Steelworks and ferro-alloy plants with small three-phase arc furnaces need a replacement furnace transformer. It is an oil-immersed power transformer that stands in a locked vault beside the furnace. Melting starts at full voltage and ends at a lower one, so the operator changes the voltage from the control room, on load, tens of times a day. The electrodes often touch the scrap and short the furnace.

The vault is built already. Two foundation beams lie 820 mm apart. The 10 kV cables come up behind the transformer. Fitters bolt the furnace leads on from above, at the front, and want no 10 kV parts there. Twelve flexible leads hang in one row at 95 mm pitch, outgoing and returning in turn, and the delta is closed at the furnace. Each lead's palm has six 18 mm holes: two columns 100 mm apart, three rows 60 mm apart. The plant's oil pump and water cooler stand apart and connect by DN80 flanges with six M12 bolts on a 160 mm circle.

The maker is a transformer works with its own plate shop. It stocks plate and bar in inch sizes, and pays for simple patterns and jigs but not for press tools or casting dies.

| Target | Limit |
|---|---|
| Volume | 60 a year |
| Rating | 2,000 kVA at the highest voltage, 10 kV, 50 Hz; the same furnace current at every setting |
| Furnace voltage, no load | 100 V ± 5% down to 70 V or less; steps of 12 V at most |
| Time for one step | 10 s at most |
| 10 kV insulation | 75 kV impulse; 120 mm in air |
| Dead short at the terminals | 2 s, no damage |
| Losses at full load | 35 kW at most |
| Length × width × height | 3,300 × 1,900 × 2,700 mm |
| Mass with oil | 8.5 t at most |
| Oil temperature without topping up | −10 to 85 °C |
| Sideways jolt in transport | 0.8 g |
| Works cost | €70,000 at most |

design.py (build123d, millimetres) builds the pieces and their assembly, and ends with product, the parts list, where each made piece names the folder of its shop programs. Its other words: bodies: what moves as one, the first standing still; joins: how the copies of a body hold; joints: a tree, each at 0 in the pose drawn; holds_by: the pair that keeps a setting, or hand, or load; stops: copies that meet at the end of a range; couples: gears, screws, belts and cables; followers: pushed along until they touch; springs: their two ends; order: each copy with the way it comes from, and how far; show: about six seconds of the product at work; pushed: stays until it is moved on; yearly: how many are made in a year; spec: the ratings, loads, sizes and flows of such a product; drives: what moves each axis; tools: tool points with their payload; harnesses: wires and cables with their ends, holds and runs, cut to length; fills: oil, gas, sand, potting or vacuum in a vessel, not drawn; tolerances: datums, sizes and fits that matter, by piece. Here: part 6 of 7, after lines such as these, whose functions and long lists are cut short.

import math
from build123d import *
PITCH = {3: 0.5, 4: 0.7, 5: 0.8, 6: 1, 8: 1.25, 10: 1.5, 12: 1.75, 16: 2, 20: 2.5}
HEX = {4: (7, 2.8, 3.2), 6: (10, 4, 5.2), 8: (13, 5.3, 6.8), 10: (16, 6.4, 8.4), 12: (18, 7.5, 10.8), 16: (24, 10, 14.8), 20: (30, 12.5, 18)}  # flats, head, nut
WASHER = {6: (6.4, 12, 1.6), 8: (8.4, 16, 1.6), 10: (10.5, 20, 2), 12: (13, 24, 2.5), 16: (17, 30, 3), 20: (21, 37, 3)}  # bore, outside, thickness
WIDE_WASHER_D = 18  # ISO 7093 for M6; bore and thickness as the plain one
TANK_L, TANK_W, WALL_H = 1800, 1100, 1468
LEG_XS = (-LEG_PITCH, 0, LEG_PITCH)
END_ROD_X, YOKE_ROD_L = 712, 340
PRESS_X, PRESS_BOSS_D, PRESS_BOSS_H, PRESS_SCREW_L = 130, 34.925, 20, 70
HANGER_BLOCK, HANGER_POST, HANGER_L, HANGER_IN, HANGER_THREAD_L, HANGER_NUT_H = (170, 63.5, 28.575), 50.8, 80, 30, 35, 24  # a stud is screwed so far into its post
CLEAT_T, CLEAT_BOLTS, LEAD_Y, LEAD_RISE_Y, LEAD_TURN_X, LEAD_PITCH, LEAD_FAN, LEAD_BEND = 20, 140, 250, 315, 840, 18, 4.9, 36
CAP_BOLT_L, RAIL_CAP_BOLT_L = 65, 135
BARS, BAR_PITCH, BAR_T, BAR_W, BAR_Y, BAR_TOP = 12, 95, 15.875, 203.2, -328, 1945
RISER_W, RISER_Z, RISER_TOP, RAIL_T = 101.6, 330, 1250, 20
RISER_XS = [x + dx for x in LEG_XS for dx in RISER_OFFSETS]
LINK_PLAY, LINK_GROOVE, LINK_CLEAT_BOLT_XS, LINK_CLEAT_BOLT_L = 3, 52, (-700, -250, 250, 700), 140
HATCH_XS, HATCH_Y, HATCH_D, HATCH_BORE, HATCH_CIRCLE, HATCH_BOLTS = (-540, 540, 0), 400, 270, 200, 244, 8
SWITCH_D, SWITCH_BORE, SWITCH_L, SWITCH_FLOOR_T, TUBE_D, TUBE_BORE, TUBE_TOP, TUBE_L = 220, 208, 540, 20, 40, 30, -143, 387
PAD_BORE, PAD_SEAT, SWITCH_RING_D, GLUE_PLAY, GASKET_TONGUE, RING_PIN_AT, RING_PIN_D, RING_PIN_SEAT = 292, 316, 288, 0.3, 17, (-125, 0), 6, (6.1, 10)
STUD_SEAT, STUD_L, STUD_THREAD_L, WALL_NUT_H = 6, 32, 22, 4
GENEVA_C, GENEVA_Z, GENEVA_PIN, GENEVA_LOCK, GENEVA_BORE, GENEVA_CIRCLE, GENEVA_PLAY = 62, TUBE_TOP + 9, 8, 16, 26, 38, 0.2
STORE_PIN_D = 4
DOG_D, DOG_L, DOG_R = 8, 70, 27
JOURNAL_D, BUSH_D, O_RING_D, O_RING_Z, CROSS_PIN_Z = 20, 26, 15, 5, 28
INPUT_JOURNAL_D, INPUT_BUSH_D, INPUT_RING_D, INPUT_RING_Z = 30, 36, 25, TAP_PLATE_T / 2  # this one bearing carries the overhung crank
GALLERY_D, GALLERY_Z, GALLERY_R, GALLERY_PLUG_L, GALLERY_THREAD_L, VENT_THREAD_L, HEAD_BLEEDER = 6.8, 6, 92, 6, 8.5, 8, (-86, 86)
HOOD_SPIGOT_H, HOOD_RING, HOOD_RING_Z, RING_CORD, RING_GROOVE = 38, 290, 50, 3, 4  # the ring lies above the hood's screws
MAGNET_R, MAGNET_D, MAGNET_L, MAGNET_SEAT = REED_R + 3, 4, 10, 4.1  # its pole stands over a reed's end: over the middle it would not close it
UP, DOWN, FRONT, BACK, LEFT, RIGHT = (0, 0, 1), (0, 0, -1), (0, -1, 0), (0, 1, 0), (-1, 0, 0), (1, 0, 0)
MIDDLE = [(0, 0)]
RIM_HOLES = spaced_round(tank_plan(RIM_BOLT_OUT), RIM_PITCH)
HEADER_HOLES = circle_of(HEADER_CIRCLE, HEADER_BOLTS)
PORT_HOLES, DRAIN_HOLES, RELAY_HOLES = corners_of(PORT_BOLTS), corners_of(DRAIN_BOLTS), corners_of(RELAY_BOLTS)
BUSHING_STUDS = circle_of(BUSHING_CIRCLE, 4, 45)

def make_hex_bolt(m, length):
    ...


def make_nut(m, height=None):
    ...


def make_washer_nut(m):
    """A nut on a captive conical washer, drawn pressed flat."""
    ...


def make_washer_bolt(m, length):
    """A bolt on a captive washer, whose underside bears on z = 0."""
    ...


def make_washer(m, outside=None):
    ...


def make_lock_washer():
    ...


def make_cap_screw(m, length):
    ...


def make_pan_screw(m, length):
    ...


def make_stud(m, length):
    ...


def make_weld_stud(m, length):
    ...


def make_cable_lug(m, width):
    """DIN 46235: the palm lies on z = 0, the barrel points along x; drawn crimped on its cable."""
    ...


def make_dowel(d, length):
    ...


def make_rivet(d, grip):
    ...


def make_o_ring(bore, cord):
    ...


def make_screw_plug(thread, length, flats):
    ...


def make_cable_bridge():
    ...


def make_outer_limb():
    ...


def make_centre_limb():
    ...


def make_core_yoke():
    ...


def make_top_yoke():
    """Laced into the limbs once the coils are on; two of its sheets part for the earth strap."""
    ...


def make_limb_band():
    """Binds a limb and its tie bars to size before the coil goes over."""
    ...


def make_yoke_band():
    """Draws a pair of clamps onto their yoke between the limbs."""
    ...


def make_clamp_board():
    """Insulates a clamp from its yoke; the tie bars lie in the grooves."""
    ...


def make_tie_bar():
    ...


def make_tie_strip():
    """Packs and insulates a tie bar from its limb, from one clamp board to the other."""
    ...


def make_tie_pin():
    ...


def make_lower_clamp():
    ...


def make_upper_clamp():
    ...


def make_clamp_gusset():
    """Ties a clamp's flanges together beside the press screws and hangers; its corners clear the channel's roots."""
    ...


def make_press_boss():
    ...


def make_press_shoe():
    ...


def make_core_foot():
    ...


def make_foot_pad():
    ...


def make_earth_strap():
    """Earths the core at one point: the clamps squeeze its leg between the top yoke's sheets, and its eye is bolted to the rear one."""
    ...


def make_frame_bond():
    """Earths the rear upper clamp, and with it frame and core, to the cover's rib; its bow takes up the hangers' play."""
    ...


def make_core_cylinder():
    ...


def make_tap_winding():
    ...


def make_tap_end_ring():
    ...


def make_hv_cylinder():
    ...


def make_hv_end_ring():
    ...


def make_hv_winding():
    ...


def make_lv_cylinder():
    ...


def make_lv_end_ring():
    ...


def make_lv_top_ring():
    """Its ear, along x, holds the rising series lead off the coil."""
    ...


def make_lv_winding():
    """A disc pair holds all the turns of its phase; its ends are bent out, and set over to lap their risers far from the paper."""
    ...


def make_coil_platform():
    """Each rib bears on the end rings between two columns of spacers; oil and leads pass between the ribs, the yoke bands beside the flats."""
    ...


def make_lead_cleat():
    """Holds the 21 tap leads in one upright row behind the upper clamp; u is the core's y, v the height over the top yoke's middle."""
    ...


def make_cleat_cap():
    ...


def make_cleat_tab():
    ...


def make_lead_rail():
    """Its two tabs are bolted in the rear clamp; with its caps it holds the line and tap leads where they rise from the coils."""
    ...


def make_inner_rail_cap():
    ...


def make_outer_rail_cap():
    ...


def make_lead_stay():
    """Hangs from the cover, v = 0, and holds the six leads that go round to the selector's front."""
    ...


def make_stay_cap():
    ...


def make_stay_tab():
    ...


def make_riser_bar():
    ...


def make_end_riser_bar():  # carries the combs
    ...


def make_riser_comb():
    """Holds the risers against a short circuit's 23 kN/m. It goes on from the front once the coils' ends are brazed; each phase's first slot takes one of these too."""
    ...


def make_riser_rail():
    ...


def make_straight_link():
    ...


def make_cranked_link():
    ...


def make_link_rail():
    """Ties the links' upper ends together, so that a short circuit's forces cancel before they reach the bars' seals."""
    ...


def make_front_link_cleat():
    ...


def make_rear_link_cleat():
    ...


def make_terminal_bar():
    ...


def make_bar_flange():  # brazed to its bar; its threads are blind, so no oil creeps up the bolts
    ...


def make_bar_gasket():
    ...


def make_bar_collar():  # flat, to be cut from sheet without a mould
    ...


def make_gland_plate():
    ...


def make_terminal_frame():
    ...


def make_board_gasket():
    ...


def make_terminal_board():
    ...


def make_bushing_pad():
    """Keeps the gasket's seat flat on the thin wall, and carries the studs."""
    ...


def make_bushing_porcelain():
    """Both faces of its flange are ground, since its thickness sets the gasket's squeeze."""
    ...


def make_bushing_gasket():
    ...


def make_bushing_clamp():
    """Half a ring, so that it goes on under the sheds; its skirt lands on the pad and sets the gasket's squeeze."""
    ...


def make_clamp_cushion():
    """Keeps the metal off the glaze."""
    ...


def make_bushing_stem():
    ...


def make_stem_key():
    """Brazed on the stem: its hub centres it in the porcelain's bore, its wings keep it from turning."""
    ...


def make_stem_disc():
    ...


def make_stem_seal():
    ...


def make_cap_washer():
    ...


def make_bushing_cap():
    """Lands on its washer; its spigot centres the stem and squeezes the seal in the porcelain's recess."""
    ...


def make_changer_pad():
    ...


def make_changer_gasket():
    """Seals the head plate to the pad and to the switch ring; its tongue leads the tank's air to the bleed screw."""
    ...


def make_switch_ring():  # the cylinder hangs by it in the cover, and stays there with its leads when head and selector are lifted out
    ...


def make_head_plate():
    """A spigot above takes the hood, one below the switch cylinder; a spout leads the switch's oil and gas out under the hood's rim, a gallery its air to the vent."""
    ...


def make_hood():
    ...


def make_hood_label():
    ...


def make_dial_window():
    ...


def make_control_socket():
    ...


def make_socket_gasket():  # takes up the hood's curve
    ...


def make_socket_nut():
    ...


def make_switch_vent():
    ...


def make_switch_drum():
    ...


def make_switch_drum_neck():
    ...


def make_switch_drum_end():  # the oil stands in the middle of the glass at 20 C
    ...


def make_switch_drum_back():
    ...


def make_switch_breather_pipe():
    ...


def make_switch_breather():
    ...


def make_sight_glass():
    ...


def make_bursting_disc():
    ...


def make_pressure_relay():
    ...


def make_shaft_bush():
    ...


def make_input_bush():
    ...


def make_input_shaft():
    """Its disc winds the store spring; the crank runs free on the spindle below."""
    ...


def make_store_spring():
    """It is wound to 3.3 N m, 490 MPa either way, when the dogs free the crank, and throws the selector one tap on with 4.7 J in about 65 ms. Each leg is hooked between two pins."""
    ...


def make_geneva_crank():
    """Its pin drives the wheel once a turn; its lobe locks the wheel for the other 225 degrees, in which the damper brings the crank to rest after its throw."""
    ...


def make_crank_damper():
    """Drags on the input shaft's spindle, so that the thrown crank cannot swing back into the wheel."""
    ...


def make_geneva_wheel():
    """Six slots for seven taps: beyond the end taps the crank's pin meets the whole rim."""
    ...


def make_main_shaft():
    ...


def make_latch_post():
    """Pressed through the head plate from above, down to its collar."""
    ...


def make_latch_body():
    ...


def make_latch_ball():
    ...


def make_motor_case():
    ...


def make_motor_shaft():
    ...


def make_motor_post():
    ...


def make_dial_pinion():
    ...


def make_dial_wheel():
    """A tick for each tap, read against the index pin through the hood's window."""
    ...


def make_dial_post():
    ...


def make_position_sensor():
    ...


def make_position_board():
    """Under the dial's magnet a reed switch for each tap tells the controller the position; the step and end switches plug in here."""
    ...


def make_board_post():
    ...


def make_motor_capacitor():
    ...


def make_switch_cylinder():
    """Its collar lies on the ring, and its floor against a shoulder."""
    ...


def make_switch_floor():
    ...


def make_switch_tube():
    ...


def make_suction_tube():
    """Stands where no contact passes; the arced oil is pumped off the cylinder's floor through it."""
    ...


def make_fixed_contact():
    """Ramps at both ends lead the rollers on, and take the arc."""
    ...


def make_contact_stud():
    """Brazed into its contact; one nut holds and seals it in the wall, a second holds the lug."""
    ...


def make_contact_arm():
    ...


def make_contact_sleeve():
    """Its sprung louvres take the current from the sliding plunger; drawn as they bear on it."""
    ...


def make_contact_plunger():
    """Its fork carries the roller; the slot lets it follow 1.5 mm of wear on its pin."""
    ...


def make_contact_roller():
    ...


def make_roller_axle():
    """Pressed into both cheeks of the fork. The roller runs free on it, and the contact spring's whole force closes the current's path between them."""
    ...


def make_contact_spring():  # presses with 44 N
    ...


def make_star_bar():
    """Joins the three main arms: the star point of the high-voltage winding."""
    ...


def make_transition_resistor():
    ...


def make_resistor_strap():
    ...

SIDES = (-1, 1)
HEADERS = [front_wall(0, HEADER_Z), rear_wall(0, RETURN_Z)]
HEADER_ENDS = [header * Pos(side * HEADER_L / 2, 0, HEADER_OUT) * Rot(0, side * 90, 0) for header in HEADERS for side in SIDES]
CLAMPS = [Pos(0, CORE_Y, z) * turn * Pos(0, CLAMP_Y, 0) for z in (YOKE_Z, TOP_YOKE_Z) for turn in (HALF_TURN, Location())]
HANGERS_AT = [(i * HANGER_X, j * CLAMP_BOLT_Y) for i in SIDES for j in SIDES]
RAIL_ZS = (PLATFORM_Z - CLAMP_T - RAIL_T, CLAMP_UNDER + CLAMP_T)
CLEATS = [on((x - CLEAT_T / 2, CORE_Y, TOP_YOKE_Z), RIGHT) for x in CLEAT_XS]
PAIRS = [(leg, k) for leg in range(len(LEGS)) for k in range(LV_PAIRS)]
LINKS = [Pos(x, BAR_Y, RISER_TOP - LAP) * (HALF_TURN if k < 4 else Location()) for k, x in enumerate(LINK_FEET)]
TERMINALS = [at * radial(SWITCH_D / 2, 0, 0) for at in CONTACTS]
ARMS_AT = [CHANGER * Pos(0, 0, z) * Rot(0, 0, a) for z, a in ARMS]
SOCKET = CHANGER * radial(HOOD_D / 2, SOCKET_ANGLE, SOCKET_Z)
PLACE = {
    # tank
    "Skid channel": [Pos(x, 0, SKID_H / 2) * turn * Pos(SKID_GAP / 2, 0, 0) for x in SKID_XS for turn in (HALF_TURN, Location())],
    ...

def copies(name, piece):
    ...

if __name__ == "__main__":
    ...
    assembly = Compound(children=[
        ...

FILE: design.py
        *copies("Cable bridge", make_cable_bridge()),  # Cable bridge
        *copies("Core foot", make_core_foot()),  # Core foot
        *copies("Foot pad", make_foot_pad()),  # Foot pad
        *copies("Foot bolt", make_hex_bolt(16, 30)),  # Foot bolt
        *copies("Core yoke", make_core_yoke()),  # Core yoke
        *copies("Top yoke", make_top_yoke()),  # Top yoke
        *copies("Outer limb", make_outer_limb()),  # Outer limb
        *copies("Centre limb", make_centre_limb()),  # Centre limb
        *copies("Clamp board", make_clamp_board()),  # Clamp board
        *copies("Tie strip", make_tie_strip()),  # Tie strip
        *copies("Tie bar", make_tie_bar()),  # Tie bar
        *copies("Tie pin", make_tie_pin()),  # Tie pin
        *copies("Lower clamp", make_lower_clamp()),  # Lower clamp
        *copies("Upper clamp", make_upper_clamp()),  # Upper clamp
        *copies("Clamp gusset", make_clamp_gusset()),  # Clamp gusset
        *copies("Limb band", make_limb_band()),  # Limb band
        *copies("Yoke band", make_yoke_band()),  # Yoke band
        *copies("Yoke rod", make_stud(20, YOKE_ROD_L)),  # Yoke rod
        *copies("Yoke nut", make_washer_nut(20)),  # Yoke nut
        *copies("Press boss", make_press_boss()),  # Press boss
        *copies("Press nut", make_nut(16)),  # Press nut
        *copies("Press screw", make_hex_bolt(16, PRESS_SCREW_L)),  # Press screw
        *copies("Press shoe", make_press_shoe()),  # Press shoe
        *copies("Earth strap", make_earth_strap()),  # Earth strap
        *copies("Frame bond", make_frame_bond()),  # Frame bond
        *copies("Strap bolt", make_hex_bolt(8, 16)),  # Strap bolt
        *copies("Hanger stud", make_stud(20, HANGER_L)),  # Hanger stud
        *copies("Hanger nut", make_nut(20, HANGER_NUT_H)),  # Hanger nut
        *copies("Coil platform", make_coil_platform()),  # Coil platform
        *copies("Core cylinder", make_core_cylinder()),  # Core cylinder
        *copies("Tap winding", make_tap_winding()),  # Tap winding
        *copies("Tap end ring", make_tap_end_ring()),  # Tap end ring
        *copies("HV cylinder", make_hv_cylinder()),  # HV cylinder
        *copies("HV end ring", make_hv_end_ring()),  # HV end ring
        *copies("HV winding", make_hv_winding()),  # HV winding
        *copies("LV cylinder", make_lv_cylinder()),  # LV cylinder
        *copies("LV end ring", make_lv_end_ring()),  # LV end ring
        *copies("LV top ring", make_lv_top_ring()),  # LV top ring
        *copies("LV winding", make_lv_winding()),  # LV winding
        *copies("Cleat tab", make_cleat_tab()),  # Cleat tab
        *copies("Lead cleat", make_lead_cleat()),  # Lead cleat
        *copies("Cleat cap", make_cleat_cap()),  # Cleat cap
        *copies("Lead rail", make_lead_rail()),  # Lead rail
        *copies("Inner rail cap", make_inner_rail_cap()),  # Inner rail cap
        *copies("Outer rail cap", make_outer_rail_cap()),  # Outer rail cap
        *copies("Rail cap bolt", make_hex_bolt(8, RAIL_CAP_BOLT_L)),  # Rail cap bolt
        *copies("Stay tab", make_stay_tab()),  # Stay tab
        *copies("Lead stay", make_lead_stay()),  # Lead stay
        *copies("Stay cap", make_stay_cap()),  # Stay cap
        *copies("Cap bolt", make_hex_bolt(8, CAP_BOLT_L)),  # Cap bolt
        *copies("Cap nut", make_nut(8)),  # Cap nut
        *copies("Cleat bolt", make_washer_bolt(10, 35)),  # Cleat bolt
        *copies("Riser rail", make_riser_rail()),  # Riser rail
        *copies("Rail bolt", make_washer_bolt(10, 35)),  # Rail bolt
        *copies("Riser bar", make_riser_bar()),  # Riser bar
        *copies("End riser bar", make_end_riser_bar()),  # End riser bar
        *copies("Riser comb", make_riser_comb()),  # Riser comb
        *copies("Comb bolt", make_hex_bolt(8, CAP_BOLT_L)),  # Comb bolt
        *copies("Cranked link", make_cranked_link()),  # Cranked link
        *copies("Straight link", make_straight_link()),  # Straight link
        *copies("Front link cleat", make_front_link_cleat()),  # Front link cleat
        *copies("Rear link cleat", make_rear_link_cleat()),  # Rear link cleat
        *copies("Link cleat bolt", make_hex_bolt(8, LINK_CLEAT_BOLT_L)),  # Link cleat bolt
        *copies("Link cleat nut", make_nut(8)),  # Link cleat nut
        *copies("Link rail", make_link_rail()),  # Link rail
        *copies("Link bolt", make_hex_bolt(16, 50)),  # Link bolt
        *copies("Link nut", make_washer_nut(16)),  # Link nut
        *copies("Terminal frame", make_terminal_frame()),  # Terminal frame
        *copies("Board gasket", make_board_gasket()),  # Board gasket
        *copies("Terminal board", make_terminal_board()),  # Terminal board
        *copies("Board bolt", make_hex_bolt(10, 40)),  # Board bolt
        *copies("Terminal bar", make_terminal_bar()),  # Terminal bar
        *copies("Bar flange", make_bar_flange()),  # Bar flange
        *copies("Bar gasket", make_bar_gasket()),  # Bar gasket
        *copies("Bar collar", make_bar_collar()),  # Bar collar
        *copies("Gland plate", make_gland_plate()),  # Gland plate
        *copies("Gland bolt", make_hex_bolt(8, 50)),  # Gland bolt
        *copies("Bushing pad", make_bushing_pad()),  # Bushing pad
        *copies("Bushing stud", make_weld_stud(10, 50)),  # Bushing stud
        *copies("Bushing gasket", make_bushing_gasket()),  # Bushing gasket
        *copies("Bushing porcelain", make_bushing_porcelain()),  # Bushing porcelain
        *copies("Bushing clamp", make_bushing_clamp()),  # Bushing clamp
        *copies("Clamp cushion", make_clamp_cushion()),  # Clamp cushion
        *copies("Bushing nut", make_nut(10)),  # Bushing nut
        *copies("Bushing stem", make_bushing_stem()),  # Bushing stem
        *copies("Stem key", make_stem_key()),  # Stem key
        *copies("Stem disc", make_stem_disc()),  # Stem disc
        *copies("Line lug", make_cable_lug(12, 24)),  # Line lug
        *copies("Line lug nut", make_washer_nut(12)),  # Line lug nut
        *copies("Stem seal", make_stem_seal()),  # Stem seal
        *copies("Cap washer", make_cap_washer()),  # Cap washer
        *copies("Bushing cap", make_bushing_cap()),  # Bushing cap
        *copies("Stem nut", make_nut(12)),  # Stem nut
        *copies("Changer pad", make_changer_pad()),  # Changer pad
        *copies("Changer gasket", make_changer_gasket()),  # Changer gasket
        *copies("Head plate", make_head_plate()),  # Head plate
        *copies("Head bolt", make_hex_bolt(10, 30)),  # Head bolt
        *copies("Hood", make_hood()),  # Hood
        *copies("Hood O-ring", make_o_ring(HOOD_RING, RING_CORD)),  # Hood O-ring
        *copies("Hood screw", make_pan_screw(6, 10)),  # Hood screw
        *copies("Hood label", make_hood_label()),  # Hood label
        *copies("Label rivet", make_rivet(3, 3.5)),  # Label rivet
        *copies("Dial window", make_dial_window()),  # Dial window
        *copies("Control socket", make_control_socket()),  # Control socket
        *copies("Socket gasket", make_socket_gasket()),  # Socket gasket
        *copies("Socket nut", make_socket_nut()),  # Socket nut
        *copies("Switch vent", make_switch_vent()),  # Switch vent
        *copies("Switch drum", make_switch_drum()),  # Switch drum
        *copies("Switch drum neck", make_switch_drum_neck()),  # Switch drum neck
        *copies("Switch drum end", make_switch_drum_end()),  # Switch drum end
        *copies("Switch drum back", make_switch_drum_back()),  # Switch drum back
        *copies("Sight glass", make_sight_glass()),  # Sight glass
        *copies("Switch breather pipe", make_switch_breather_pipe()),  # Switch breather pipe
        *copies("Switch breather", make_switch_breather()),  # Switch breather
        *copies("Bursting disc", make_bursting_disc()),  # Bursting disc
        *copies("Pressure relay", make_pressure_relay()),  # Pressure relay
        *copies("Gallery plug", make_stud(8, GALLERY_PLUG_L)),  # Gallery plug
        *copies("Suction tube", make_suction_tube()),  # Suction tube
        *copies("Suction screw", make_screw_plug(8, 9, 10)),  # Suction screw
        *copies("Shaft bush", make_shaft_bush()),  # Shaft bush
        *copies("Shaft O-ring", make_o_ring(O_RING_D, RING_CORD)),  # Shaft O-ring
        *copies("Input bush", make_input_bush()),  # Input bush
        *copies("Input O-ring", make_o_ring(INPUT_RING_D, RING_CORD)),  # Input O-ring
        *copies("Motor case", make_motor_case()),  # Motor case
        *copies("Motor shaft", make_motor_shaft()),  # Motor shaft
        *copies("Motor post", make_motor_post()),  # Motor post
        *copies("Motor screw", make_cap_screw(5, 80)),  # Motor screw
        *copies("Input shaft", make_input_shaft()),  # Input shaft
        *copies("Cross pin", make_dowel(4, 30)),  # Cross pin
        *copies("Store spring", make_store_spring()),  # Store spring
        *copies("Spring pin", make_dowel(STORE_PIN_D, 14)),  # Spring pin
        *copies("Release dog", make_dowel(DOG_D, DOG_L)),  # Release dog
        *copies("Geneva crank", make_geneva_crank()),  # Geneva crank
        *copies("Crank damper", make_crank_damper()),  # Crank damper
        *copies("Crank pin", make_dowel(GENEVA_PIN, 20)),  # Crank pin
        *copies("Keeper washer", make_washer(6, WIDE_WASHER_D)),  # Keeper washer
        *copies("Keeper screw", make_cap_screw(6, 12)),  # Keeper screw
        *copies("Latch post", make_latch_post()),  # Latch post
        *copies("Latch body", make_latch_body()),  # Latch body
        *copies("Latch ball", make_latch_ball()),  # Latch ball
        *copies("Main shaft", make_main_shaft()),  # Main shaft

        *copies("Geneva wheel", make_geneva_wheel()),  # Geneva wheel
        *copies("Wheel screw", make_cap_screw(6, 16)),  # Wheel screw
        *copies("Dial pinion", make_dial_pinion()),  # Dial pinion
        *copies("Dial wheel", make_dial_wheel()),  # Dial wheel
        *copies("Dial post", make_dial_post()),  # Dial post
        *copies("Dial flag", make_dowel(6, 20)),  # Dial flag
        *copies("Dial magnet", make_dowel(MAGNET_D, MAGNET_L)),  # Dial magnet
        *copies("Index pin", make_dowel(4, 12)),  # Index pin
        *copies("Position sensor", make_position_sensor()),  # Position sensor
        *copies("Sensor screw", make_cap_screw(3, 16)),  # Sensor screw
        *copies("Board post", make_board_post()),  # Board post
        *copies("Position board", make_position_board()),  # Position board
        *copies("Board screw", make_cap_screw(3, 12)),  # Board screw
        *copies("Motor capacitor", make_motor_capacitor()),  # Motor capacitor
        *copies("Capacitor screw", make_pan_screw(4, 10)),  # Capacitor screw
        *copies("Earth lock washer", make_lock_washer()),  # Earth lock washer
        *copies("Earth screw", make_pan_screw(4, 10)),  # Earth screw
        *copies("Earth nut", make_nut(4)),  # Earth nut
        *copies("Switch cylinder", make_switch_cylinder()),  # Switch cylinder
        *copies("Switch ring", make_switch_ring()),  # Switch ring
        *copies("Ring pin", make_dowel(RING_PIN_D, 24)),  # Ring pin
        *copies("Switch floor", make_switch_floor()),  # Switch floor
        *copies("Fixed contact", make_fixed_contact()),  # Fixed contact
        *copies("Contact stud", make_contact_stud()),  # Contact stud
        *copies("Wall nut", make_nut(8, WALL_NUT_H)),  # Wall nut
        *copies("Tap lug", make_cable_lug(8, 22)),  # Tap lug
        *copies("Tap lug nut", make_washer_nut(8)),  # Tap lug nut
        *copies("Switch tube", make_switch_tube()),  # Switch tube
        *copies("Drive pin", make_dowel(6, 40)),  # Drive pin
        *copies("Contact arm", make_contact_arm()),  # Contact arm
        *copies("Arm pin", make_dowel(6, 60)),  # Arm pin
        *copies("Contact sleeve", make_contact_sleeve()),  # Contact sleeve
        *copies("Contact plunger", make_contact_plunger()),  # Contact plunger
        *copies("Contact roller", make_contact_roller()),  # Contact roller
        *copies("Roller axle", make_roller_axle()),  # Roller axle
        *copies("Contact spring", make_contact_spring()),  # Contact spring
        *copies("Plunger pin", make_dowel(3, 18)),  # Plunger pin
        *copies("Star bar", make_star_bar()),  # Star bar
        *copies("Transition resistor", make_transition_resistor()),  # Transition resistor
        *copies("Resistor strap", make_resistor_strap()),  # Resistor strap
    ])


# ================================================================ the product
def every(name, first=1, last=None):
    """The names of a piece's copies, from first to last."""
    return [f"{name}-{k}" for k in range(first, (last or len(PLACE[name])) + 1)]


def share(name, k, parts):
    """The k-th of so many even shares of a piece's copies, counted from 0."""
    size = len(PLACE[name]) // parts
    return every(name, k * size + 1, (k + 1) * size)


def listed(names):
    return names if isinstance(names, list) else every(names) if names in PLACE else [names]


def join(how, these, those):
    """Joins the first copies, in even shares, to the second."""
    these, those = listed(these), listed(those)
    return [[copy, those[k * len(those) // len(these)], how] for k, copy in enumerate(these)]


def put(names, way=None, travel=60):
    return {"put": listed(names), **({"from": way, "travel": travel} if way else {})}


def led(names, *moves):
    return {"put": listed(names), "path": moves}


def group(name, steps, way, travel):
    return [{"group": name, "steps": steps}, put("@" + name, way, travel)]


def point(place, x=0, y=0, z=0):
    return [round(v, 3) for v in (place * Pos(x, y, z)).position]


def way_of(place, x=0, y=0, z=0):
    return [round(v, 6) for v in (place * Pos(x, y, z)).position - place.position]


def each_along(name, travel, first=1, last=None):
    """A step for each way: the copies come in along their own z."""
    ways = {}
    for copy, place in zip(every(name, first, last), PLACE[name][first - 1:]):
        ways.setdefault(tuple(v + 0 for v in way_of(place, z=1)), []).append(copy)
    return [put(names, way, travel) for way, names in ways.items()]


def made(material, finish, *names, **more):
    return {name: {"folder": name.lower().replace(" ", "_"), "material": material, "finish": finish, **more} for name in names}


def bought(name, **more):
    return {"bought": name, **more}


def thread(male, d, pitch, start, end, x=0, y=0):
    return {"male": male, "d": d, "pitch": pitch, "from": [x, y, start], "to": [x, y, end]}


def tapped(m, holes, start, end):
    return [thread(False, m, PITCH[m], start, end, x, y) for x, y in holes]


def washer_nut(m, grams):
    t = WASHER[m][2]
    return bought(f"hexagon nut M{m} with captive conical washer", material="bolt steel 23MnB4", finish="zinc steel", grams=grams, threads=[thread(False, m, PITCH[m], t, t + HEX[m][2])])


def washer_bolt(m, length, grams):
    return bought(f"hexagon bolt M{m}x{length} with captive washer, ISO 10644", material="bolt steel 23MnB4", finish="blackened steel", grams=grams,
                  threads=[thread(True, m, PITCH[m], 0, WASHER[m][2] - length)])


def glass_bolt(m, length):
    return bought(f"glass-epoxy hexagon bolt M{m}x{length}", material="G10 laminate", finish="#c8c89a plastic", grams=round(0.0016 * m * m * length),
                  threads=[thread(True, m, PITCH[m], 0, -length)])


def weld_stud(m, length):
    return bought(f"weld stud ISO 13918 M{m}x{length}", material=STEEL, finish="steel", grams=round(0.0055 * m * m * length), threads=[thread(True, m, PITCH[m], 2, length)])


STEEL, PAINT = "mild steel S235", "#a2b5a8 paint"
PORT_VALVE = "transformer butterfly valve DN50, lug type, with stem gland and four sunk fixing holes"
RELAY_COCK = "transformer butterfly valve DN25, wafer type, with stem gland, gasket rebate and two retaining threads"
DRAIN_VALVE = "flanged oil drain plug valve DN32 with stem gland and key cap"
GEAR_MOTOR = "reversible gear motor 230 V 25 W, 80 frame, 1:150, 9 rpm, 8 N m, with brake and thermal cut-out"
BALL_PLUNGER = "spring ball plunger M12, ball 8, stroke 2.5, 66 to 111 N"
BLEED_SCREW = bought("bleed screw M8 with sealing ring", material="brass C360", finish="brass", grams=15, threads=[thread(True, 8, PITCH[8], 0, -9)])
GLASS_NUT = bought("glass-epoxy hexagon nut M8", material="G10 laminate", finish="#c8c89a plastic", grams=1.3, threads=tapped(8, MIDDLE, 0, HEX[8][2]))
WALLS = ["Front wall-1", "Rear wall-1", "Left wall-1", "Right wall-1"]
WALL_BRIDGES = [*every("Cable bridge", 1, 2), "Cable bridge-4"]
COVER_BRIDGES = ["Cable bridge-3", *every("Cable bridge", 5)]
RISER_NAMES = ["End riser bar-1", *every("Riser bar"), "End riser bar-2"]
LIMBS = ["Outer limb-1", "Centre limb-1", "Outer limb-2"]
LINK_NAMES = every("Cranked link", 1, 4) + every("Straight link") + every("Cranked link", 5)

# Steel is MAG welded, studs are drawn-arc welded; "solder" is a silver braze by torch; "glue" is epoxy, varnish in the coils, cement under gaskets,
# flange sealant under the fixed contacts, or thread lock on latch and gallery plug. Thread lock also goes on every screw and nut under oil or in the tap drive
# that has no conical washer, and sealant on the screws that pass through the hood's and the marshalling box's wall
JOINS = [
    # tank
    *join("weld", "Skid channel", "Tank floor"), *join("weld", "Locator pin", "Tank floor"), *join("weld", WALLS, "Tank floor"),
    *[[tie, channel_, "weld"] for k in (0, 1) for tie in share("Skid tie", k, 2) for channel_ in share("Skid channel", k, 2)],
    *[[long, end, "weld"] for long in WALLS[:2] for end in WALLS[2:]],
    *join("weld", WALLS + every("Pocket side") + every("Pocket end") + every("Lifting hook") + every("Gasket stop"), "Tank rim"),
    *join("weld", every("Pocket side") + every("Pocket strip") + ["Pocket floor-1", "Short stiffener-1", "Drain stub-1"], "Right wall"),
    *join("weld", every("Pocket side") + every("Pocket strip") + ["Pocket floor-1"], "Pocket end"),
    *join("weld", "Pocket strip", "Pocket side"), *join("weld", "Pocket strip", "Pocket floor"),
    *join("weld", "Stiffener", WALLS[:2]), *join("weld", "Deep stiffener", "Left wall"),
    *join("weld", "Stiffener end", "Stiffener"), *join("weld", "Deep stiffener end", ["Deep stiffener-1", "Short stiffener-1"]),
    *join("weld", "Lifting hook", ["Right wall-1", "Left wall-1", "Left wall-1", "Right wall-1"]),
    *join("weld", ["Plate holder-1", "Instrument pad-1", "Tapped boss-1"], "Front wall"),
    *join("weld", "Bushing pad", "Rear wall"), *join("weld", "Bushing stud", "Bushing pad"), *join("solder", "Stem key", "Bushing stem"), *join("glue", "Clamp cushion", 2 * every("Bushing porcelain")),
    *join("weld", "Port stub", WALLS[:2] + every("Header pipe")), *join("weld", every("Tank flange") + every("Port flange"), "Port stub"),
    *join("weld", "Header flange", "Header pipe"), *join("weld", "Drain flange", "Drain stub"),
    *join("glue", "Port gasket", every("Tank flange") + every("Port flange")), *join("glue", "Header gasket", "Header flange"), *join("glue", "Drain gasket", ["Drain flange-1", "Drain blank-1"]),
    *join("weld", ["Instrument pad-2", *WALL_BRIDGES], "Left wall"), *join("weld", ["Box roof-1", "Box floor-1"], "Box frame"),
    *join("weld", ["Instrument pad-2", "Box roof-1", "Box floor-1", "Box frame-1"], "Box body"), *join("clamp", "Terminal block", "DIN rail"),
    # cover and conservator
    *[j for name in ("Cover lug", "Hanger block", "Thermometer well", "Hatch pad", "End hatch pad", "Changer pad", "Terminal frame", "Riser pipe", "Bracket stud", "Stay tab", COVER_BRIDGES)
      for j in join("weld", name, "Tank cover")],
    *join("weld", "Hanger block", "Cross rib"), *join("weld", "Hanger post", "Hanger block"), *join("weld", "Hanger post", "Cross rib"),
    *join("weld", "Hatch link pipe", "Hatch pad"), *join("weld", "Hatch link pipe", ["Hatch pad-2", "End hatch pad-1"]),
    *join("weld", ["Hatch pad-1", "Riser pipe-1"], "Hatch gas pipe"), *join("weld", ["Terminal frame-1", "Riser pipe-1"], "Frame gas pipe"),
    *join("weld", every("Cross rib") + every("Long rib"), "Tank cover"), *[[long, cross, "weld"] for long in every("Long rib") for cross in every("Cross rib")],
    *join("weld", ["Conservator back-1", "Conservator ring-1", "Front bracket-1", "Rear bracket-1", "Filler neck-1", "Tapped boss-2", "Feed pipe-1"], "Conservator shell"),
    *join("weld", "Bracket foot", ["Front bracket-1", "Rear bracket-1"]), *join("weld", "Feed flange", "Feed pipe"),
    *join("weld", "Relay flange", ["Riser pipe-1", "Switch drum neck-1"]),
    *join("weld", ["Switch drum neck-1", "Switch drum end-1", "Switch drum back-1", "Filler neck-2"], "Switch drum"), *join("weld", "Switch breather pipe", "Switch drum back"),
    *join("weld", "Breather pipe", "Conservator back"), *join("weld", "Conservator lug", "Conservator shell"),
    ["Pipe stay-1", "Rear bracket-1", "weld"], ["Pipe stay-1", "Breather pipe-1", "weld"], *join("weld", "Gauge stud", "Gauge plate"), *join("glue", "Relief seal", "Relief seat"),
    *join("glue", "Hatch gasket", ["Hatch pad-1", "End hatch pad-1", "Hatch pad-2"]), *join("glue", "Changer gasket", "Changer pad"),
    *join("glue", "Relay gasket", ["Relay flange-2", "Relay flange-1", "Feed flange-1", "Relay valve body-1"]), *join("glue", "Conservator gasket", "Conservator ring"),
    *join("glue", "Gauge gasket", "Gauge glass"), *join("glue", "Gauge gasket", ["Gauge plate-1", "Gauge frame-1"]),
    # core and coils
    *[[limb, yoke, "glue"] for limb in LIMBS for yoke in ("Core yoke-1", "Top yoke-1")],  # lapped sheet into sheet
    *join("weld", "Tie pin", every("Lower clamp") + every("Upper clamp")), *join("weld", "Press boss", "Upper clamp"),
    *join("weld", "Clamp gusset", every("Lower clamp") + every("Upper clamp")), *join("weld", "Cleat tab", "Upper clamp-2"), *join("glue", "Foot pad", "Core foot"),
    *join("tie", "Limb band", share("Tie bar", 0, 2)), *join("tie", "Yoke band", ["Lower clamp-1", "Upper clamp-1"]),
    *join("glue", "Clamp board", ["Core yoke-1", "Top yoke-1"]), *join("glue", "Tie strip", LIMBS + LIMBS[::-1]), *join("rests", "Core foot", "Tank floor"),
    *join("glue", "Tap winding", "Core cylinder"), *join("glue", "HV cylinder", "Tap winding"), *join("glue", "LV cylinder", "HV winding"),
    *[j for name in ("Tap end ring", "HV end ring", every("LV end ring") + every("LV top ring")) for j in join("glue", name, "Coil platform")], *join("glue", share("Coil platform", 0, 2), "Lower clamp-1"),
    # low-voltage bars
    *[[copy, RISER_NAMES[4 * leg + 2 * (k % 2) + end], "solder"] for copy, (leg, k) in zip(every("LV winding"), PAIRS) for end in (0, 1)],
    *join("solder", LINK_NAMES, RISER_NAMES), *join("glue", LINK_NAMES, "Link rail"), *join("solder", "Bar flange", "Terminal bar"),
    *join("glue", RISER_NAMES, "Rear link cleat"),
    # tap changer
    *join("press", ["Shaft bush-1", "Input bush-1", "Latch post-1", "Dial post-1", "Index pin-1"], "Head plate"),
    *join("glue", ["Switch ring-1", "Switch floor-1", *every("Fixed contact")], "Switch cylinder"), *join("press", "Ring pin", "Switch ring"), *join("glue", "Dial window", "Hood"),
    *join("glue", "Main shaft", "Switch tube"), *join("glue", "Latch body", "Latch post"), *join("glue", ["Gallery plug-1", "Suction tube-1"], "Head plate"),
    *join("press", "Cross pin", ["Main shaft-1", "Input shaft-1"]), *join("press", "Spring pin", ["Input shaft-1", "Geneva crank-1"]),
    *join("press", "Release dog", ["Input shaft-1", "Geneva crank-1"]), *join("glue", "Dial magnet", "Dial wheel"),
    *join("press", "Dial flag", "Dial wheel"), *join("press", "Drive pin", "Main shaft"), *join("press", ["Crank pin-1", "Crank damper-1"], "Geneva crank"),
    *join("press", "Arm pin", "Contact arm"), *join("press", "Plunger pin", "Contact arm"),
    *join("press", "Contact sleeve", "Contact arm"), *join("press", "Roller axle", "Contact plunger"),
    *join("solder", "Contact stud", "Fixed contact"), *join("solder", "Resistor strap", "Star bar"), *join("solder", "Transition resistor", "Resistor strap"),
    *join("solder", every("Contact arm")[::2], "Transition resistor"), *join("solder", every("Contact arm")[1::2], "Star bar"),
]

TANK_STEPS = [
    put("Tank floor"), put("Skid channel", DOWN), put("Skid tie", DOWN, 100), put("Locator pin", UP),
    put(WALLS[2:], UP), put(WALLS[0], FRONT), put(WALLS[1], BACK),
    put("Pocket side", RIGHT), put("Pocket strip", DOWN), put("Pocket end", RIGHT), put("Pocket floor", DOWN),
    *each_along("Stiffener", 60), put("Deep stiffener", LEFT), put("Short stiffener", RIGHT),
    *[put(share(name, k, 2), way) for name, ways in (("Stiffener end", (FRONT, BACK)), ("Deep stiffener end", (LEFT, RIGHT))) for k, way in enumerate(ways)],
    put("Tank rim", UP), put(every("Lifting hook", 1, 2), FRONT, 120), put(every("Lifting hook", 3), BACK, 120),
    put(["Plate holder-1", "Instrument pad-1", "Tapped boss-1"], FRONT), put("Bushing pad", BACK), put("Bushing stud", BACK),
    *each_along("Port stub", 60, 1, 6), *each_along("Tank flange", 60), put("Drain stub", RIGHT), put("Drain flange", RIGHT),
    put("Gasket stop", UP), put(["Instrument pad-2", *WALL_BRIDGES], LEFT),
    *group("marshalling box", [put("Box body"), put("Box roof", UP), put("Box floor", DOWN), put("Box frame", LEFT)], LEFT, 60),
]


def clamp_steps(k):
    """What is welded to each of the four clamps at the bench."""
    return [put(share("Tie pin", k, 4), way_of(CLAMPS[k], y=-1)), put(share("Clamp gusset", k, 4), way_of(CLAMPS[k], y=1), 70)]


def wound_on(names):
    return {"put": listed(names), "in_place": "wound"}


def yoke_steps(k):
    """The rods and bands that draw the lower (0) or upper (1) clamps together."""
    return [put(share("Yoke rod", k, 2), FRONT, 340), *[put(share("Yoke nut", 2 * k + j, 4), way) for j, way in enumerate((FRONT, BACK))], wound_on(share("Yoke band", k, 2))]


def coil_steps(leg):
    """On the winding lathe each barrier is wrapped on the coil inside it, and the next coil is wound tight on its sticks."""
    layers = [wound_on(share(name, leg, 3)) for name in ("Tap winding", "HV cylinder", "HV winding", "LV cylinder")]
    return group(f"coil {'ABC'[leg]}", [put(f"Core cylinder-{leg + 1}"), *layers, *map(wound_on, share("LV winding", leg, 3))], UP, 1050)


def end_rings(k):
    """The lower (0) or upper (1) rings of all coils."""
    return [copy for name in ("Tap end ring", "HV end ring") for copy in share(name, k, 2)] + every(("LV end ring", "LV top ring")[k])


def riser_group(k):
    """A riser's link is brazed on at the bench, away from the pressboard."""
    side = RIGHT if LINKS[k].position.X > RISER_XS[k] else LEFT
    return group(f"riser {k + 1}", [put(RISER_NAMES[k]), put(LINK_NAMES[k], side)], UP, 950)


def port_bolts(k, out):
    """The bolts of header k: each leaves its thread along y, then passes over or under the pipe."""
    names = share("Port bolt", k, 2)
    return [led(names[j::4] + names[j + 1::4], (0, 31 * out, 0), (0, 0, 35 * (j - 1)), (0, 300 * out, 0)) for j in (0, 2)]


CORE_STEPS = [
    put("Core foot"), put("Foot pad", UP), put("Core yoke-1", UP), put(LIMBS, UP, 300),
    put("Clamp board-1", FRONT), put("Clamp board-2", BACK),
    *each_along("Tie strip", 60), *each_along("Tie bar", 60),
    *group("lower front clamp", [put("Lower clamp-1"), *clamp_steps(0)], FRONT, 150),
    *group("lower rear clamp", [put("Lower clamp-2"), *clamp_steps(1)], BACK, 150), *yoke_steps(0), wound_on("Limb band"),
    *[led(every("Foot bolt")[k::2], (0, 0, 35), (0, side * 300, 0)) for k, side in enumerate(SIDES)],
]
COIL_STEPS = [
    put(share("Coil platform", 0, 2), UP, 1050),
    put(end_rings(0), UP, 1050), *[s for leg in range(3) for s in coil_steps(leg)], put(end_rings(1), UP, 400),
    put(share("Coil platform", 1, 2), UP, 350), put("Press shoe", UP),
    *group("top yoke", [put("Top yoke"), put("Clamp board-3", FRONT), put("Clamp board-4", BACK)], UP, 300),
    *group("front clamp", [put("Upper clamp-1"), *clamp_steps(2), put(share("Press boss", 0, 2), FRONT)], FRONT, 200),
    *group("rear clamp", [put("Upper clamp-2"), *clamp_steps(3), put(share("Press boss", 1, 2), BACK), put("Cleat tab", BACK, 100),
                          put("Lead cleat", BACK, 100), led(every("Cleat bolt")[:-2], (35, 0, 0), (0, 200, 0))], BACK, 200),
    *yoke_steps(1),
    *[led(share(name, k, 2), (0, 0, 70), (0, side * 300, 0)) for name in ("Press nut", "Press screw") for k, side in enumerate(SIDES)],
    put("Lead rail", BACK, 200), put(share("Rail bolt", 2, 3), UP, 35), put("Earth strap", UP, 70), put("Strap bolt-1", UP),
]
BAR_STEPS = [
    put("Riser rail-2", FRONT, 100), put(share("Rail bolt", 1, 3), UP, 35),
    *[s for k in sorted(range(BARS), key=lambda k: abs(RISER_XS[k])) for s in riser_group(k)],
    led("Rear link cleat", (0, LINK_GROOVE + 3, 0), (0, 0, 300)), put("Front link cleat", FRONT), put("Link cleat bolt", FRONT, 150), led("Link cleat nut", (0, 15, 0), (0, 0, 300)),
    put("Link rail", UP, 120),
    led("Riser rail-1", (0, 0, -40), (0, -350, 0)), put(share("Rail bolt", 0, 3), DOWN, 35),  # once the coils' ends are brazed
    put("Riser comb", FRONT, 120), *each_along("Comb bolt", 70),
]
COVER_STEPS = [
    put("Tank cover"), put("Cross rib", DOWN), put("Long rib", DOWN, 80), put(every("Hanger block") + every("Stay tab"), DOWN), put("Hanger post", DOWN), put(COVER_BRIDGES, UP),
    put([c for name in ("Cover lug", "Changer pad", "Bracket stud") for c in every(name)], UP), put("Riser pipe", UP),
    # the gas pipes are welded all round into frame and pads in a turning jig, and leak-tested, before these go on the cover
    *group("terminal frame", [put("Terminal frame"), put("Frame gas pipe", BACK, 20)], FRONT, 20),
    *group("hatch pads", [put("Hatch gas pipe"), *[put(copy, RIGHT, 20) for copy in ("Hatch pad-1", "Hatch link pipe-1", "Hatch pad-2", "Hatch link pipe-2", "End hatch pad-1")]], RIGHT, 20),
    put("Thermometer well", UP, 200), put("Relay flange-1", LEFT), put("Hanger stud", DOWN),
    put("Lead stay", FRONT), put(every("Cleat bolt")[-2:], FRONT),
]
TERMINAL_STEPS = [
    put("Terminal board"), put("Bar gasket", DOWN),
    *[s for k in range(1, BARS + 1) for s in group(f"bar {k}", [put(f"Terminal bar-{k}"), put(f"Bar flange-{k}", DOWN, 200)], DOWN, 350)],
    put("Bar collar", UP, 320), put("Gland plate", UP, 320), put("Gland bolt", UP),
]
CYLINDER_STEPS = [
    put("Switch cylinder"), put("Switch ring", DOWN, SWITCH_L), put("Ring pin", UP), put("Switch floor", DOWN),
    *[s for k, at in enumerate(TERMINALS, 1) for s in group(f"tap contact {k}", [put(f"Fixed contact-{k}"), put(f"Contact stud-{k}", way_of(at, z=1), 20)], way_of(at, z=-1), 40)],
    *each_along("Wall nut", 30),
]
CHANGER_STEPS = [
    put("Head plate"), put(["Shaft bush-1", "Input bush-1", "Dial post-1", "Index pin-1"], UP), put("Latch post", UP, 200),
    *group("energy store", [
        put("Input shaft"), put([*share("Spring pin", 0, 2), "Release dog-1"], DOWN), put("Input O-ring", UP), put("Store spring", DOWN, 125),
        *group("crank", [put("Geneva crank"), put([*share("Spring pin", 1, 2), "Release dog-2", "Crank damper-1"], UP), put("Crank pin", DOWN)], DOWN, 80),
        put("Keeper washer-1", DOWN), put("Keeper screw-1", DOWN)], DOWN, 175),
    put(["Latch body-1", "Latch ball-1"], BACK, 40),
    *group("rotor", [
        # arms, resistors and star bar are brazed on a pinned steel mandrel, before the glass-epoxy tube, the sleeves and the springs go in
        put("Switch tube"), *group("star point", [put("Star bar"), *[put(copy, UP, 330) for k in (3, 2, 1) for copy in (
            f"Resistor strap-{k}", f"Transition resistor-{k}", *share("Contact arm", k - 1, 3))]], UP, 400), *each_along("Arm pin", 70),
        *each_along("Contact sleeve", 20), *each_along("Contact spring", 60),
        *[s for k, way in enumerate([way_of(at, x=1) for at in ARMS_AT], 1) for s in group(f"contact {k}", [
            put(f"Contact plunger-{k}"), put(f"Contact roller-{k}", way, 30), put(f"Roller axle-{k}", UP, 20)], way, 40)], put("Plunger pin", UP, 25),
        put("Main shaft", UP), put("Drive pin", BACK), put("Geneva wheel", UP, 195), put("Wheel screw", UP), put("Shaft O-ring-1", UP)], DOWN, 195),
    put("Suction tube", DOWN, SWITCH_L), put("Suction screw", UP),
    put("Position sensor", UP), put("Sensor screw", UP), *each_along("Gallery plug", 20), put(["Switch vent-1", "Bleed screw-4"], UP), put("Hood O-ring", UP),
    *[put(name, UP) for name in ("Board post", "Position board", "Board screw", "Motor capacitor", "Capacitor screw", "Earth lock washer-1", "Earth screw-1", "Dial pinion")],
    led("Cross pin-1", (0, 33, 0), (20, 0, 0), (0, 0, 150)),
    *group("dial", [put("Dial wheel"), put(["Dial flag-1", "Dial magnet-1"], DOWN)], UP, 60), put("Keeper washer-2", UP), put("Keeper screw-2", UP),
    put("Motor post", UP), put(["Motor case-1", "Motor shaft-1"], UP), put("Motor screw", UP, 90), led("Cross pin-2", (0, 75, 0), (0, 0, 200)),
]
ACTIVE_PART_STEPS = [
    *CORE_STEPS, *COIL_STEPS, *BAR_STEPS,
    *group("cover", COVER_STEPS, UP, 250),
    *[led(copy, (0, 0, -42), (0, 200 if y > 0 else -55, 0), (x, 0, 0)) for copy, (x, y) in zip(every("Hanger nut"), HANGERS_AT)],
    put("Frame bond", BACK, 400), *[led(f"Strap bolt-{k}", (0, 0, lift), (0, 400, 0)) for k, lift in ((2, 20), (3, -20))],
    put("Board gasket", UP), *group("terminals", TERMINAL_STEPS, UP, 200), put("Board bolt", UP),
    # the rear bolt of each lap is drawn tight before the front one is in the spanner's way
    *[s for row in (1, 0) for s in (put(every("Link bolt")[row::2], LEFT, 51), put(every("Link nut")[row::2], RIGHT, 23))],
    *group("selector cylinder", CYLINDER_STEPS, UP, SWITCH_L),
    # the tap leads, their lugs crimped on, are laid into the open cleats, and the caps close them in
    *each_along("Tap lug", 25), *each_along("Tap lug nut", 25), led("Cleat cap", (0, 8, 0), (0, 0, -420), (0, 300, 0)), led("Stay cap", (8, 0, 0), (0, -300, 0)),
    *each_along("Cap bolt", 67), put("Inner rail cap", BACK, 300), put("Outer rail cap", BACK, 300), put("Rail cap bolt", BACK, 300),
    led(every("Cap nut", 1, 2 * len(CLEATS)), (0, -9.5, 0), (0, 0, 6), (-25, 0, 0), (0, 300, 0)), *each_along("Cap nut", 10, 2 * len(CLEATS) + 1),
]
SWITCH_STEPS = [
    # the selector goes in on an end tap, its rollers in the lane without contacts, and is then turned 35 degrees onto the ring's pin; here it comes straight
    put("Changer gasket", UP), *group("tap changer", CHANGER_STEPS, UP, SWITCH_L), put("Head bolt", UP), put("Bursting disc", BACK), put("Pressure relay", LEFT, 20), put("Relay gasket-1", UP),
    *group("switch conservator", [put("Switch drum"), put("Switch drum neck", DOWN), put("Relay flange-2", DOWN), put("Switch drum end", LEFT), put("Switch drum back", RIGHT),
                                  put("Switch breather pipe", RIGHT), *each_along("Filler neck", 30, 2), *each_along("Filler plug", 30, 2), put("Sight glass", LEFT),
                                  put("Switch breather", DOWN)], UP, 60),
    *[led(copy, (0, 0, 26), (math.copysign(15, x), 0, 0), (0, 0, -10), (0, 300, 0)) for copy, (x, _) in zip(every("Relay bolt", 5, 8), RELAY_HOLES)],
]
RIM_SIDES = [LEFT if x < -TANK_L / 2 else RIGHT if x > TANK_L / 2 else FRONT if y < 0 else BACK for x, y in RIM_HOLES]
RIM_STEPS = [led([copy for copy, side in zip(every(name), RIM_SIDES) if side == way], (0, 0, lift), [500 * v for v in way])
             for name, lift in (("Rim bolt", 51), ("Rim nut", -19)) for way in (FRONT, BACK, LEFT, RIGHT)]
CONSERVATOR_STEPS = [
    put("Conservator shell"), put("Conservator back", BACK), put("Conservator ring", FRONT),
    put(["Front bracket-1", "Rear bracket-1", "Tapped boss-2", "Feed pipe-1"], DOWN), put("Feed flange", RIGHT), put("Filler neck-1", UP), put("Breather pipe", BACK),
    put("Bracket foot", DOWN), put("Pipe stay", UP), put("Conservator lug", UP), put("Conservator gasket", FRONT),
    *group("level gauge", [put("Gauge plate"), *[put(name, BACK) for name in ("Gauge stud", "Gauge spacer", "Gauge gasket-1", "Gauge glass", "Gauge gasket-2", "Gauge frame", "Gauge nut")]], FRONT, 60),
    put("Gauge plate bolt", FRONT), put("Sump plug", DOWN), put("Filler plug-1", UP),
]
FITTING_STEPS = [
    put("Bushing gasket", BACK),
    *[s for k in (1, 2, 3) for s in group(f"bushing {k}", [
        put(f"Bushing porcelain-{k}"), *group(f"stem {k}", [put(f"Bushing stem-{k}"), put(f"Stem key-{k}", FRONT)], FRONT, 360),
        put(f"Stem disc-{k}", FRONT), put(f"Stem nut-{k}", FRONT),
        *[put(copy, BACK, 80) for copy in (f"Stem seal-{k}", f"Cap washer-{k}", f"Bushing cap-{k}", f"Stem nut-{k + 3}", f"Stem nut-{k + 6}")],
        *[put(f"{name}-{k + j}", way) for name in ("Clamp cushion", "Bushing clamp") for j, way in ((0, UP), (3, DOWN))]], BACK, 160)],
    *[led(every("Bushing nut")[k::4], (0, 15, 0), (-x, 0, z), (0, 300, 0)) for k, (x, z) in enumerate(BUSHING_STUDS)],
    *[led(copy, (0, -28, 0), (hatch - x, 0, 0), (0, 0, 600)) for names in (every("Line lug"), every("Line lug nut")) for copy, x, hatch in zip(names, LEG_XS, sorted(HATCH_XS))],
    put("Hatch gasket", UP), put("Hatch plate", UP), put("Hatch bolt", UP), put(every("Bleed screw", 1, 2), UP),
    *group("relief valve", [put("Relief seat"), *[put(name, UP, 100) for name in (
        "Bleed screw-3", "Relief seal", "Relief disc", "Relief spring", "Relief post", "Relief bridge", "Relief hood", "Bridge bolt")]], UP, 60),
    put("Relief seat bolt", UP), put(["Well cap-1", "Oil thermostat-1"], UP, 220),
    *group("hood", [put("Hood"), put("Hood label", FRONT), *each_along("Label rivet", 20), put("Dial window", UP),
                    *each_along("Earth screw", 20, 2), *each_along("Earth lock washer", 20, 2), *each_along("Earth nut", 20), *each_along("Socket gasket", 20),
                    *each_along("Control socket", 30), put("Socket nut", way_of(SOCKET, z=-1), 20)], UP, 180), *each_along("Hood screw", 20),
    *[s for k, way in enumerate((FRONT, BACK)) for s in (
        put(share("Port gasket", k, 4), way, 80),
        *[put([body, disc_], way, 80) for body, disc_ in zip(share("Port valve body", k, 2), share("Port valve disc", k, 2))],
        put(share("Valve screw", k, 2), way),
        *group(f"header {k + 1}", [put(f"Header pipe-{k + 1}"), put(share("Port stub", 2 + k, 4), (0, -way[1], 0)), put(share("Port flange", k, 2), (0, -way[1], 0)),
                                   *each_along("Header flange", 40, 2 * k + 1, 2 * k + 2), put(share("Port gasket", 2 + k, 4), (0, -way[1], 0))], way, 60),
        *port_bolts(k, way[1]))],
    *[s for name in ("Header gasket", "Header blank", "Header bolt") for s in each_along(name, 60)],
    *[led(copy, way_of(end, z=-20), (0, 0, math.copysign(60, way_of(end, x, y)[2])), way_of(HEADERS[k // 2], z=300))
      for k, end in enumerate(HEADER_ENDS) for copy, (x, y) in zip(share("Header nut", k, 4), HEADER_HOLES)],
    put("Drain gasket-1", RIGHT), put(["Drain valve body-1", "Drain valve plug-1"], RIGHT),
    led(every("Drain bolt", 1, 2), (27, 0, 0), (0, 0, -25), (500, 0, 0)), *[led(f"Drain bolt-{k}", (27, 0, 0), (0, y, 0), (500, 0, 0)) for k, y in ((3, 25), (4, -25))],
    *group("drain cover", [put("Drain blank"), put("Drain gasket-2", LEFT)], RIGHT, 60), put("Drain blank bolt", RIGHT),
    *group("conservator", CONSERVATOR_STEPS, UP, 150), put("Bracket nut", UP),  # these nuts are drawn tight after the relay's bolts
    led("Relay gasket-3", (10, 0, 0), (0, 0, 90)), put(["Relay valve body-1", "Relay valve disc-1"], UP, 90), put(every("Relay bolt", 9), LEFT),
    led("Relay gasket-4", (10, 0, 0), (0, 0, 90)), led("Relay gasket-2", (-10, 0, 0), (0, 0, 90)), put("Gas relay", FRONT, 150),
    put(every("Relay bolt", 1, 4), RIGHT, 27), put("Relay valve bolt", LEFT), put("Breather", DOWN), put("Rating plate", FRONT), put("Plate screw", FRONT),
    put("Earth washer", FRONT), put("Earth bolt", FRONT),
    *group("terminal rail", [put("DIN rail"), put("Terminal block-1", FRONT, 70), put("Terminal block-2", BACK, 110), put("Terminal block-3", BACK, 70)], LEFT, 110), put("DIN rail screw", LEFT, 110),
    put(every("Cable gland") + every("Entry plug"), DOWN, 30), put("Box gasket", LEFT), put("Box lid", LEFT), put("Lid screw", LEFT),
]


# Supplies: 10 kV, 115.5 A from the furnace breaker to the three bushings, by the line leads to the HV windings, by the series leads and their splices to the tap windings,
# and by one of seven tap leads a phase to the selector, which is the star point.
# 230 V 0.3 A for the tap motor and 24 V 0.05 A for its position board and its step and end switches come through the hood's socket from the separate controller, which has their fuses.
# 110 V DC, 0.5 A from the station battery goes through the alarm and trip contacts of gas relay, oil thermostat and the switch's pressure relay, which trip the furnace breaker;
# a 5 x 1 cable from each ends in the marshalling box, whose fourth entry takes the user's cable.
def dressed(corners, bend=LEAD_BEND):
    """The length and the points of a lead that is bent by hand at these corners."""
    corners, points = [Vector(*p) for p in corners], []
    length = sum((b - a).length for a, b in zip(corners, corners[1:]))
    for a, b, c in zip(corners, corners[1:], corners[2:]):
        shares = [(end - b).length / (1 if end in (corners[0], corners[-1]) else 2) - 1 for end in (a, c)]
        into, out = (b - a).normalized(), (c - b).normalized()
        angle = math.radians(into.get_angle(out))
        reach = min(bend, *shares)
        r = reach / math.tan(angle / 2)
        points += [b - into * reach, b + (out - into).normalized() * r * (1 / math.cos(angle / 2) - 1), b + out * reach]
        length -= 2 * reach - r * angle
    points = [b for a, b in zip(corners[:1] + points, points) if (b - a).length > 12]
    return [round(length, 1), *[[round(v, 1) for v in p] for p in points]]


def through_rail(below, above, seat="Lead rail-1"):
    """The hold and the way of a lead that rises through the lead rail between these corners."""
    x, y, z = round(above[0][0], 2), above[0][1], RAIL_ZS[1] + RAIL_T / 2
    return {"rail": {"by": seat, "at": [x, y, z], "along": UP}}, [*dressed([*below, (x, y, z)]), "rail", *dressed([(x, y, z + RAIL_T / 2), *above])]
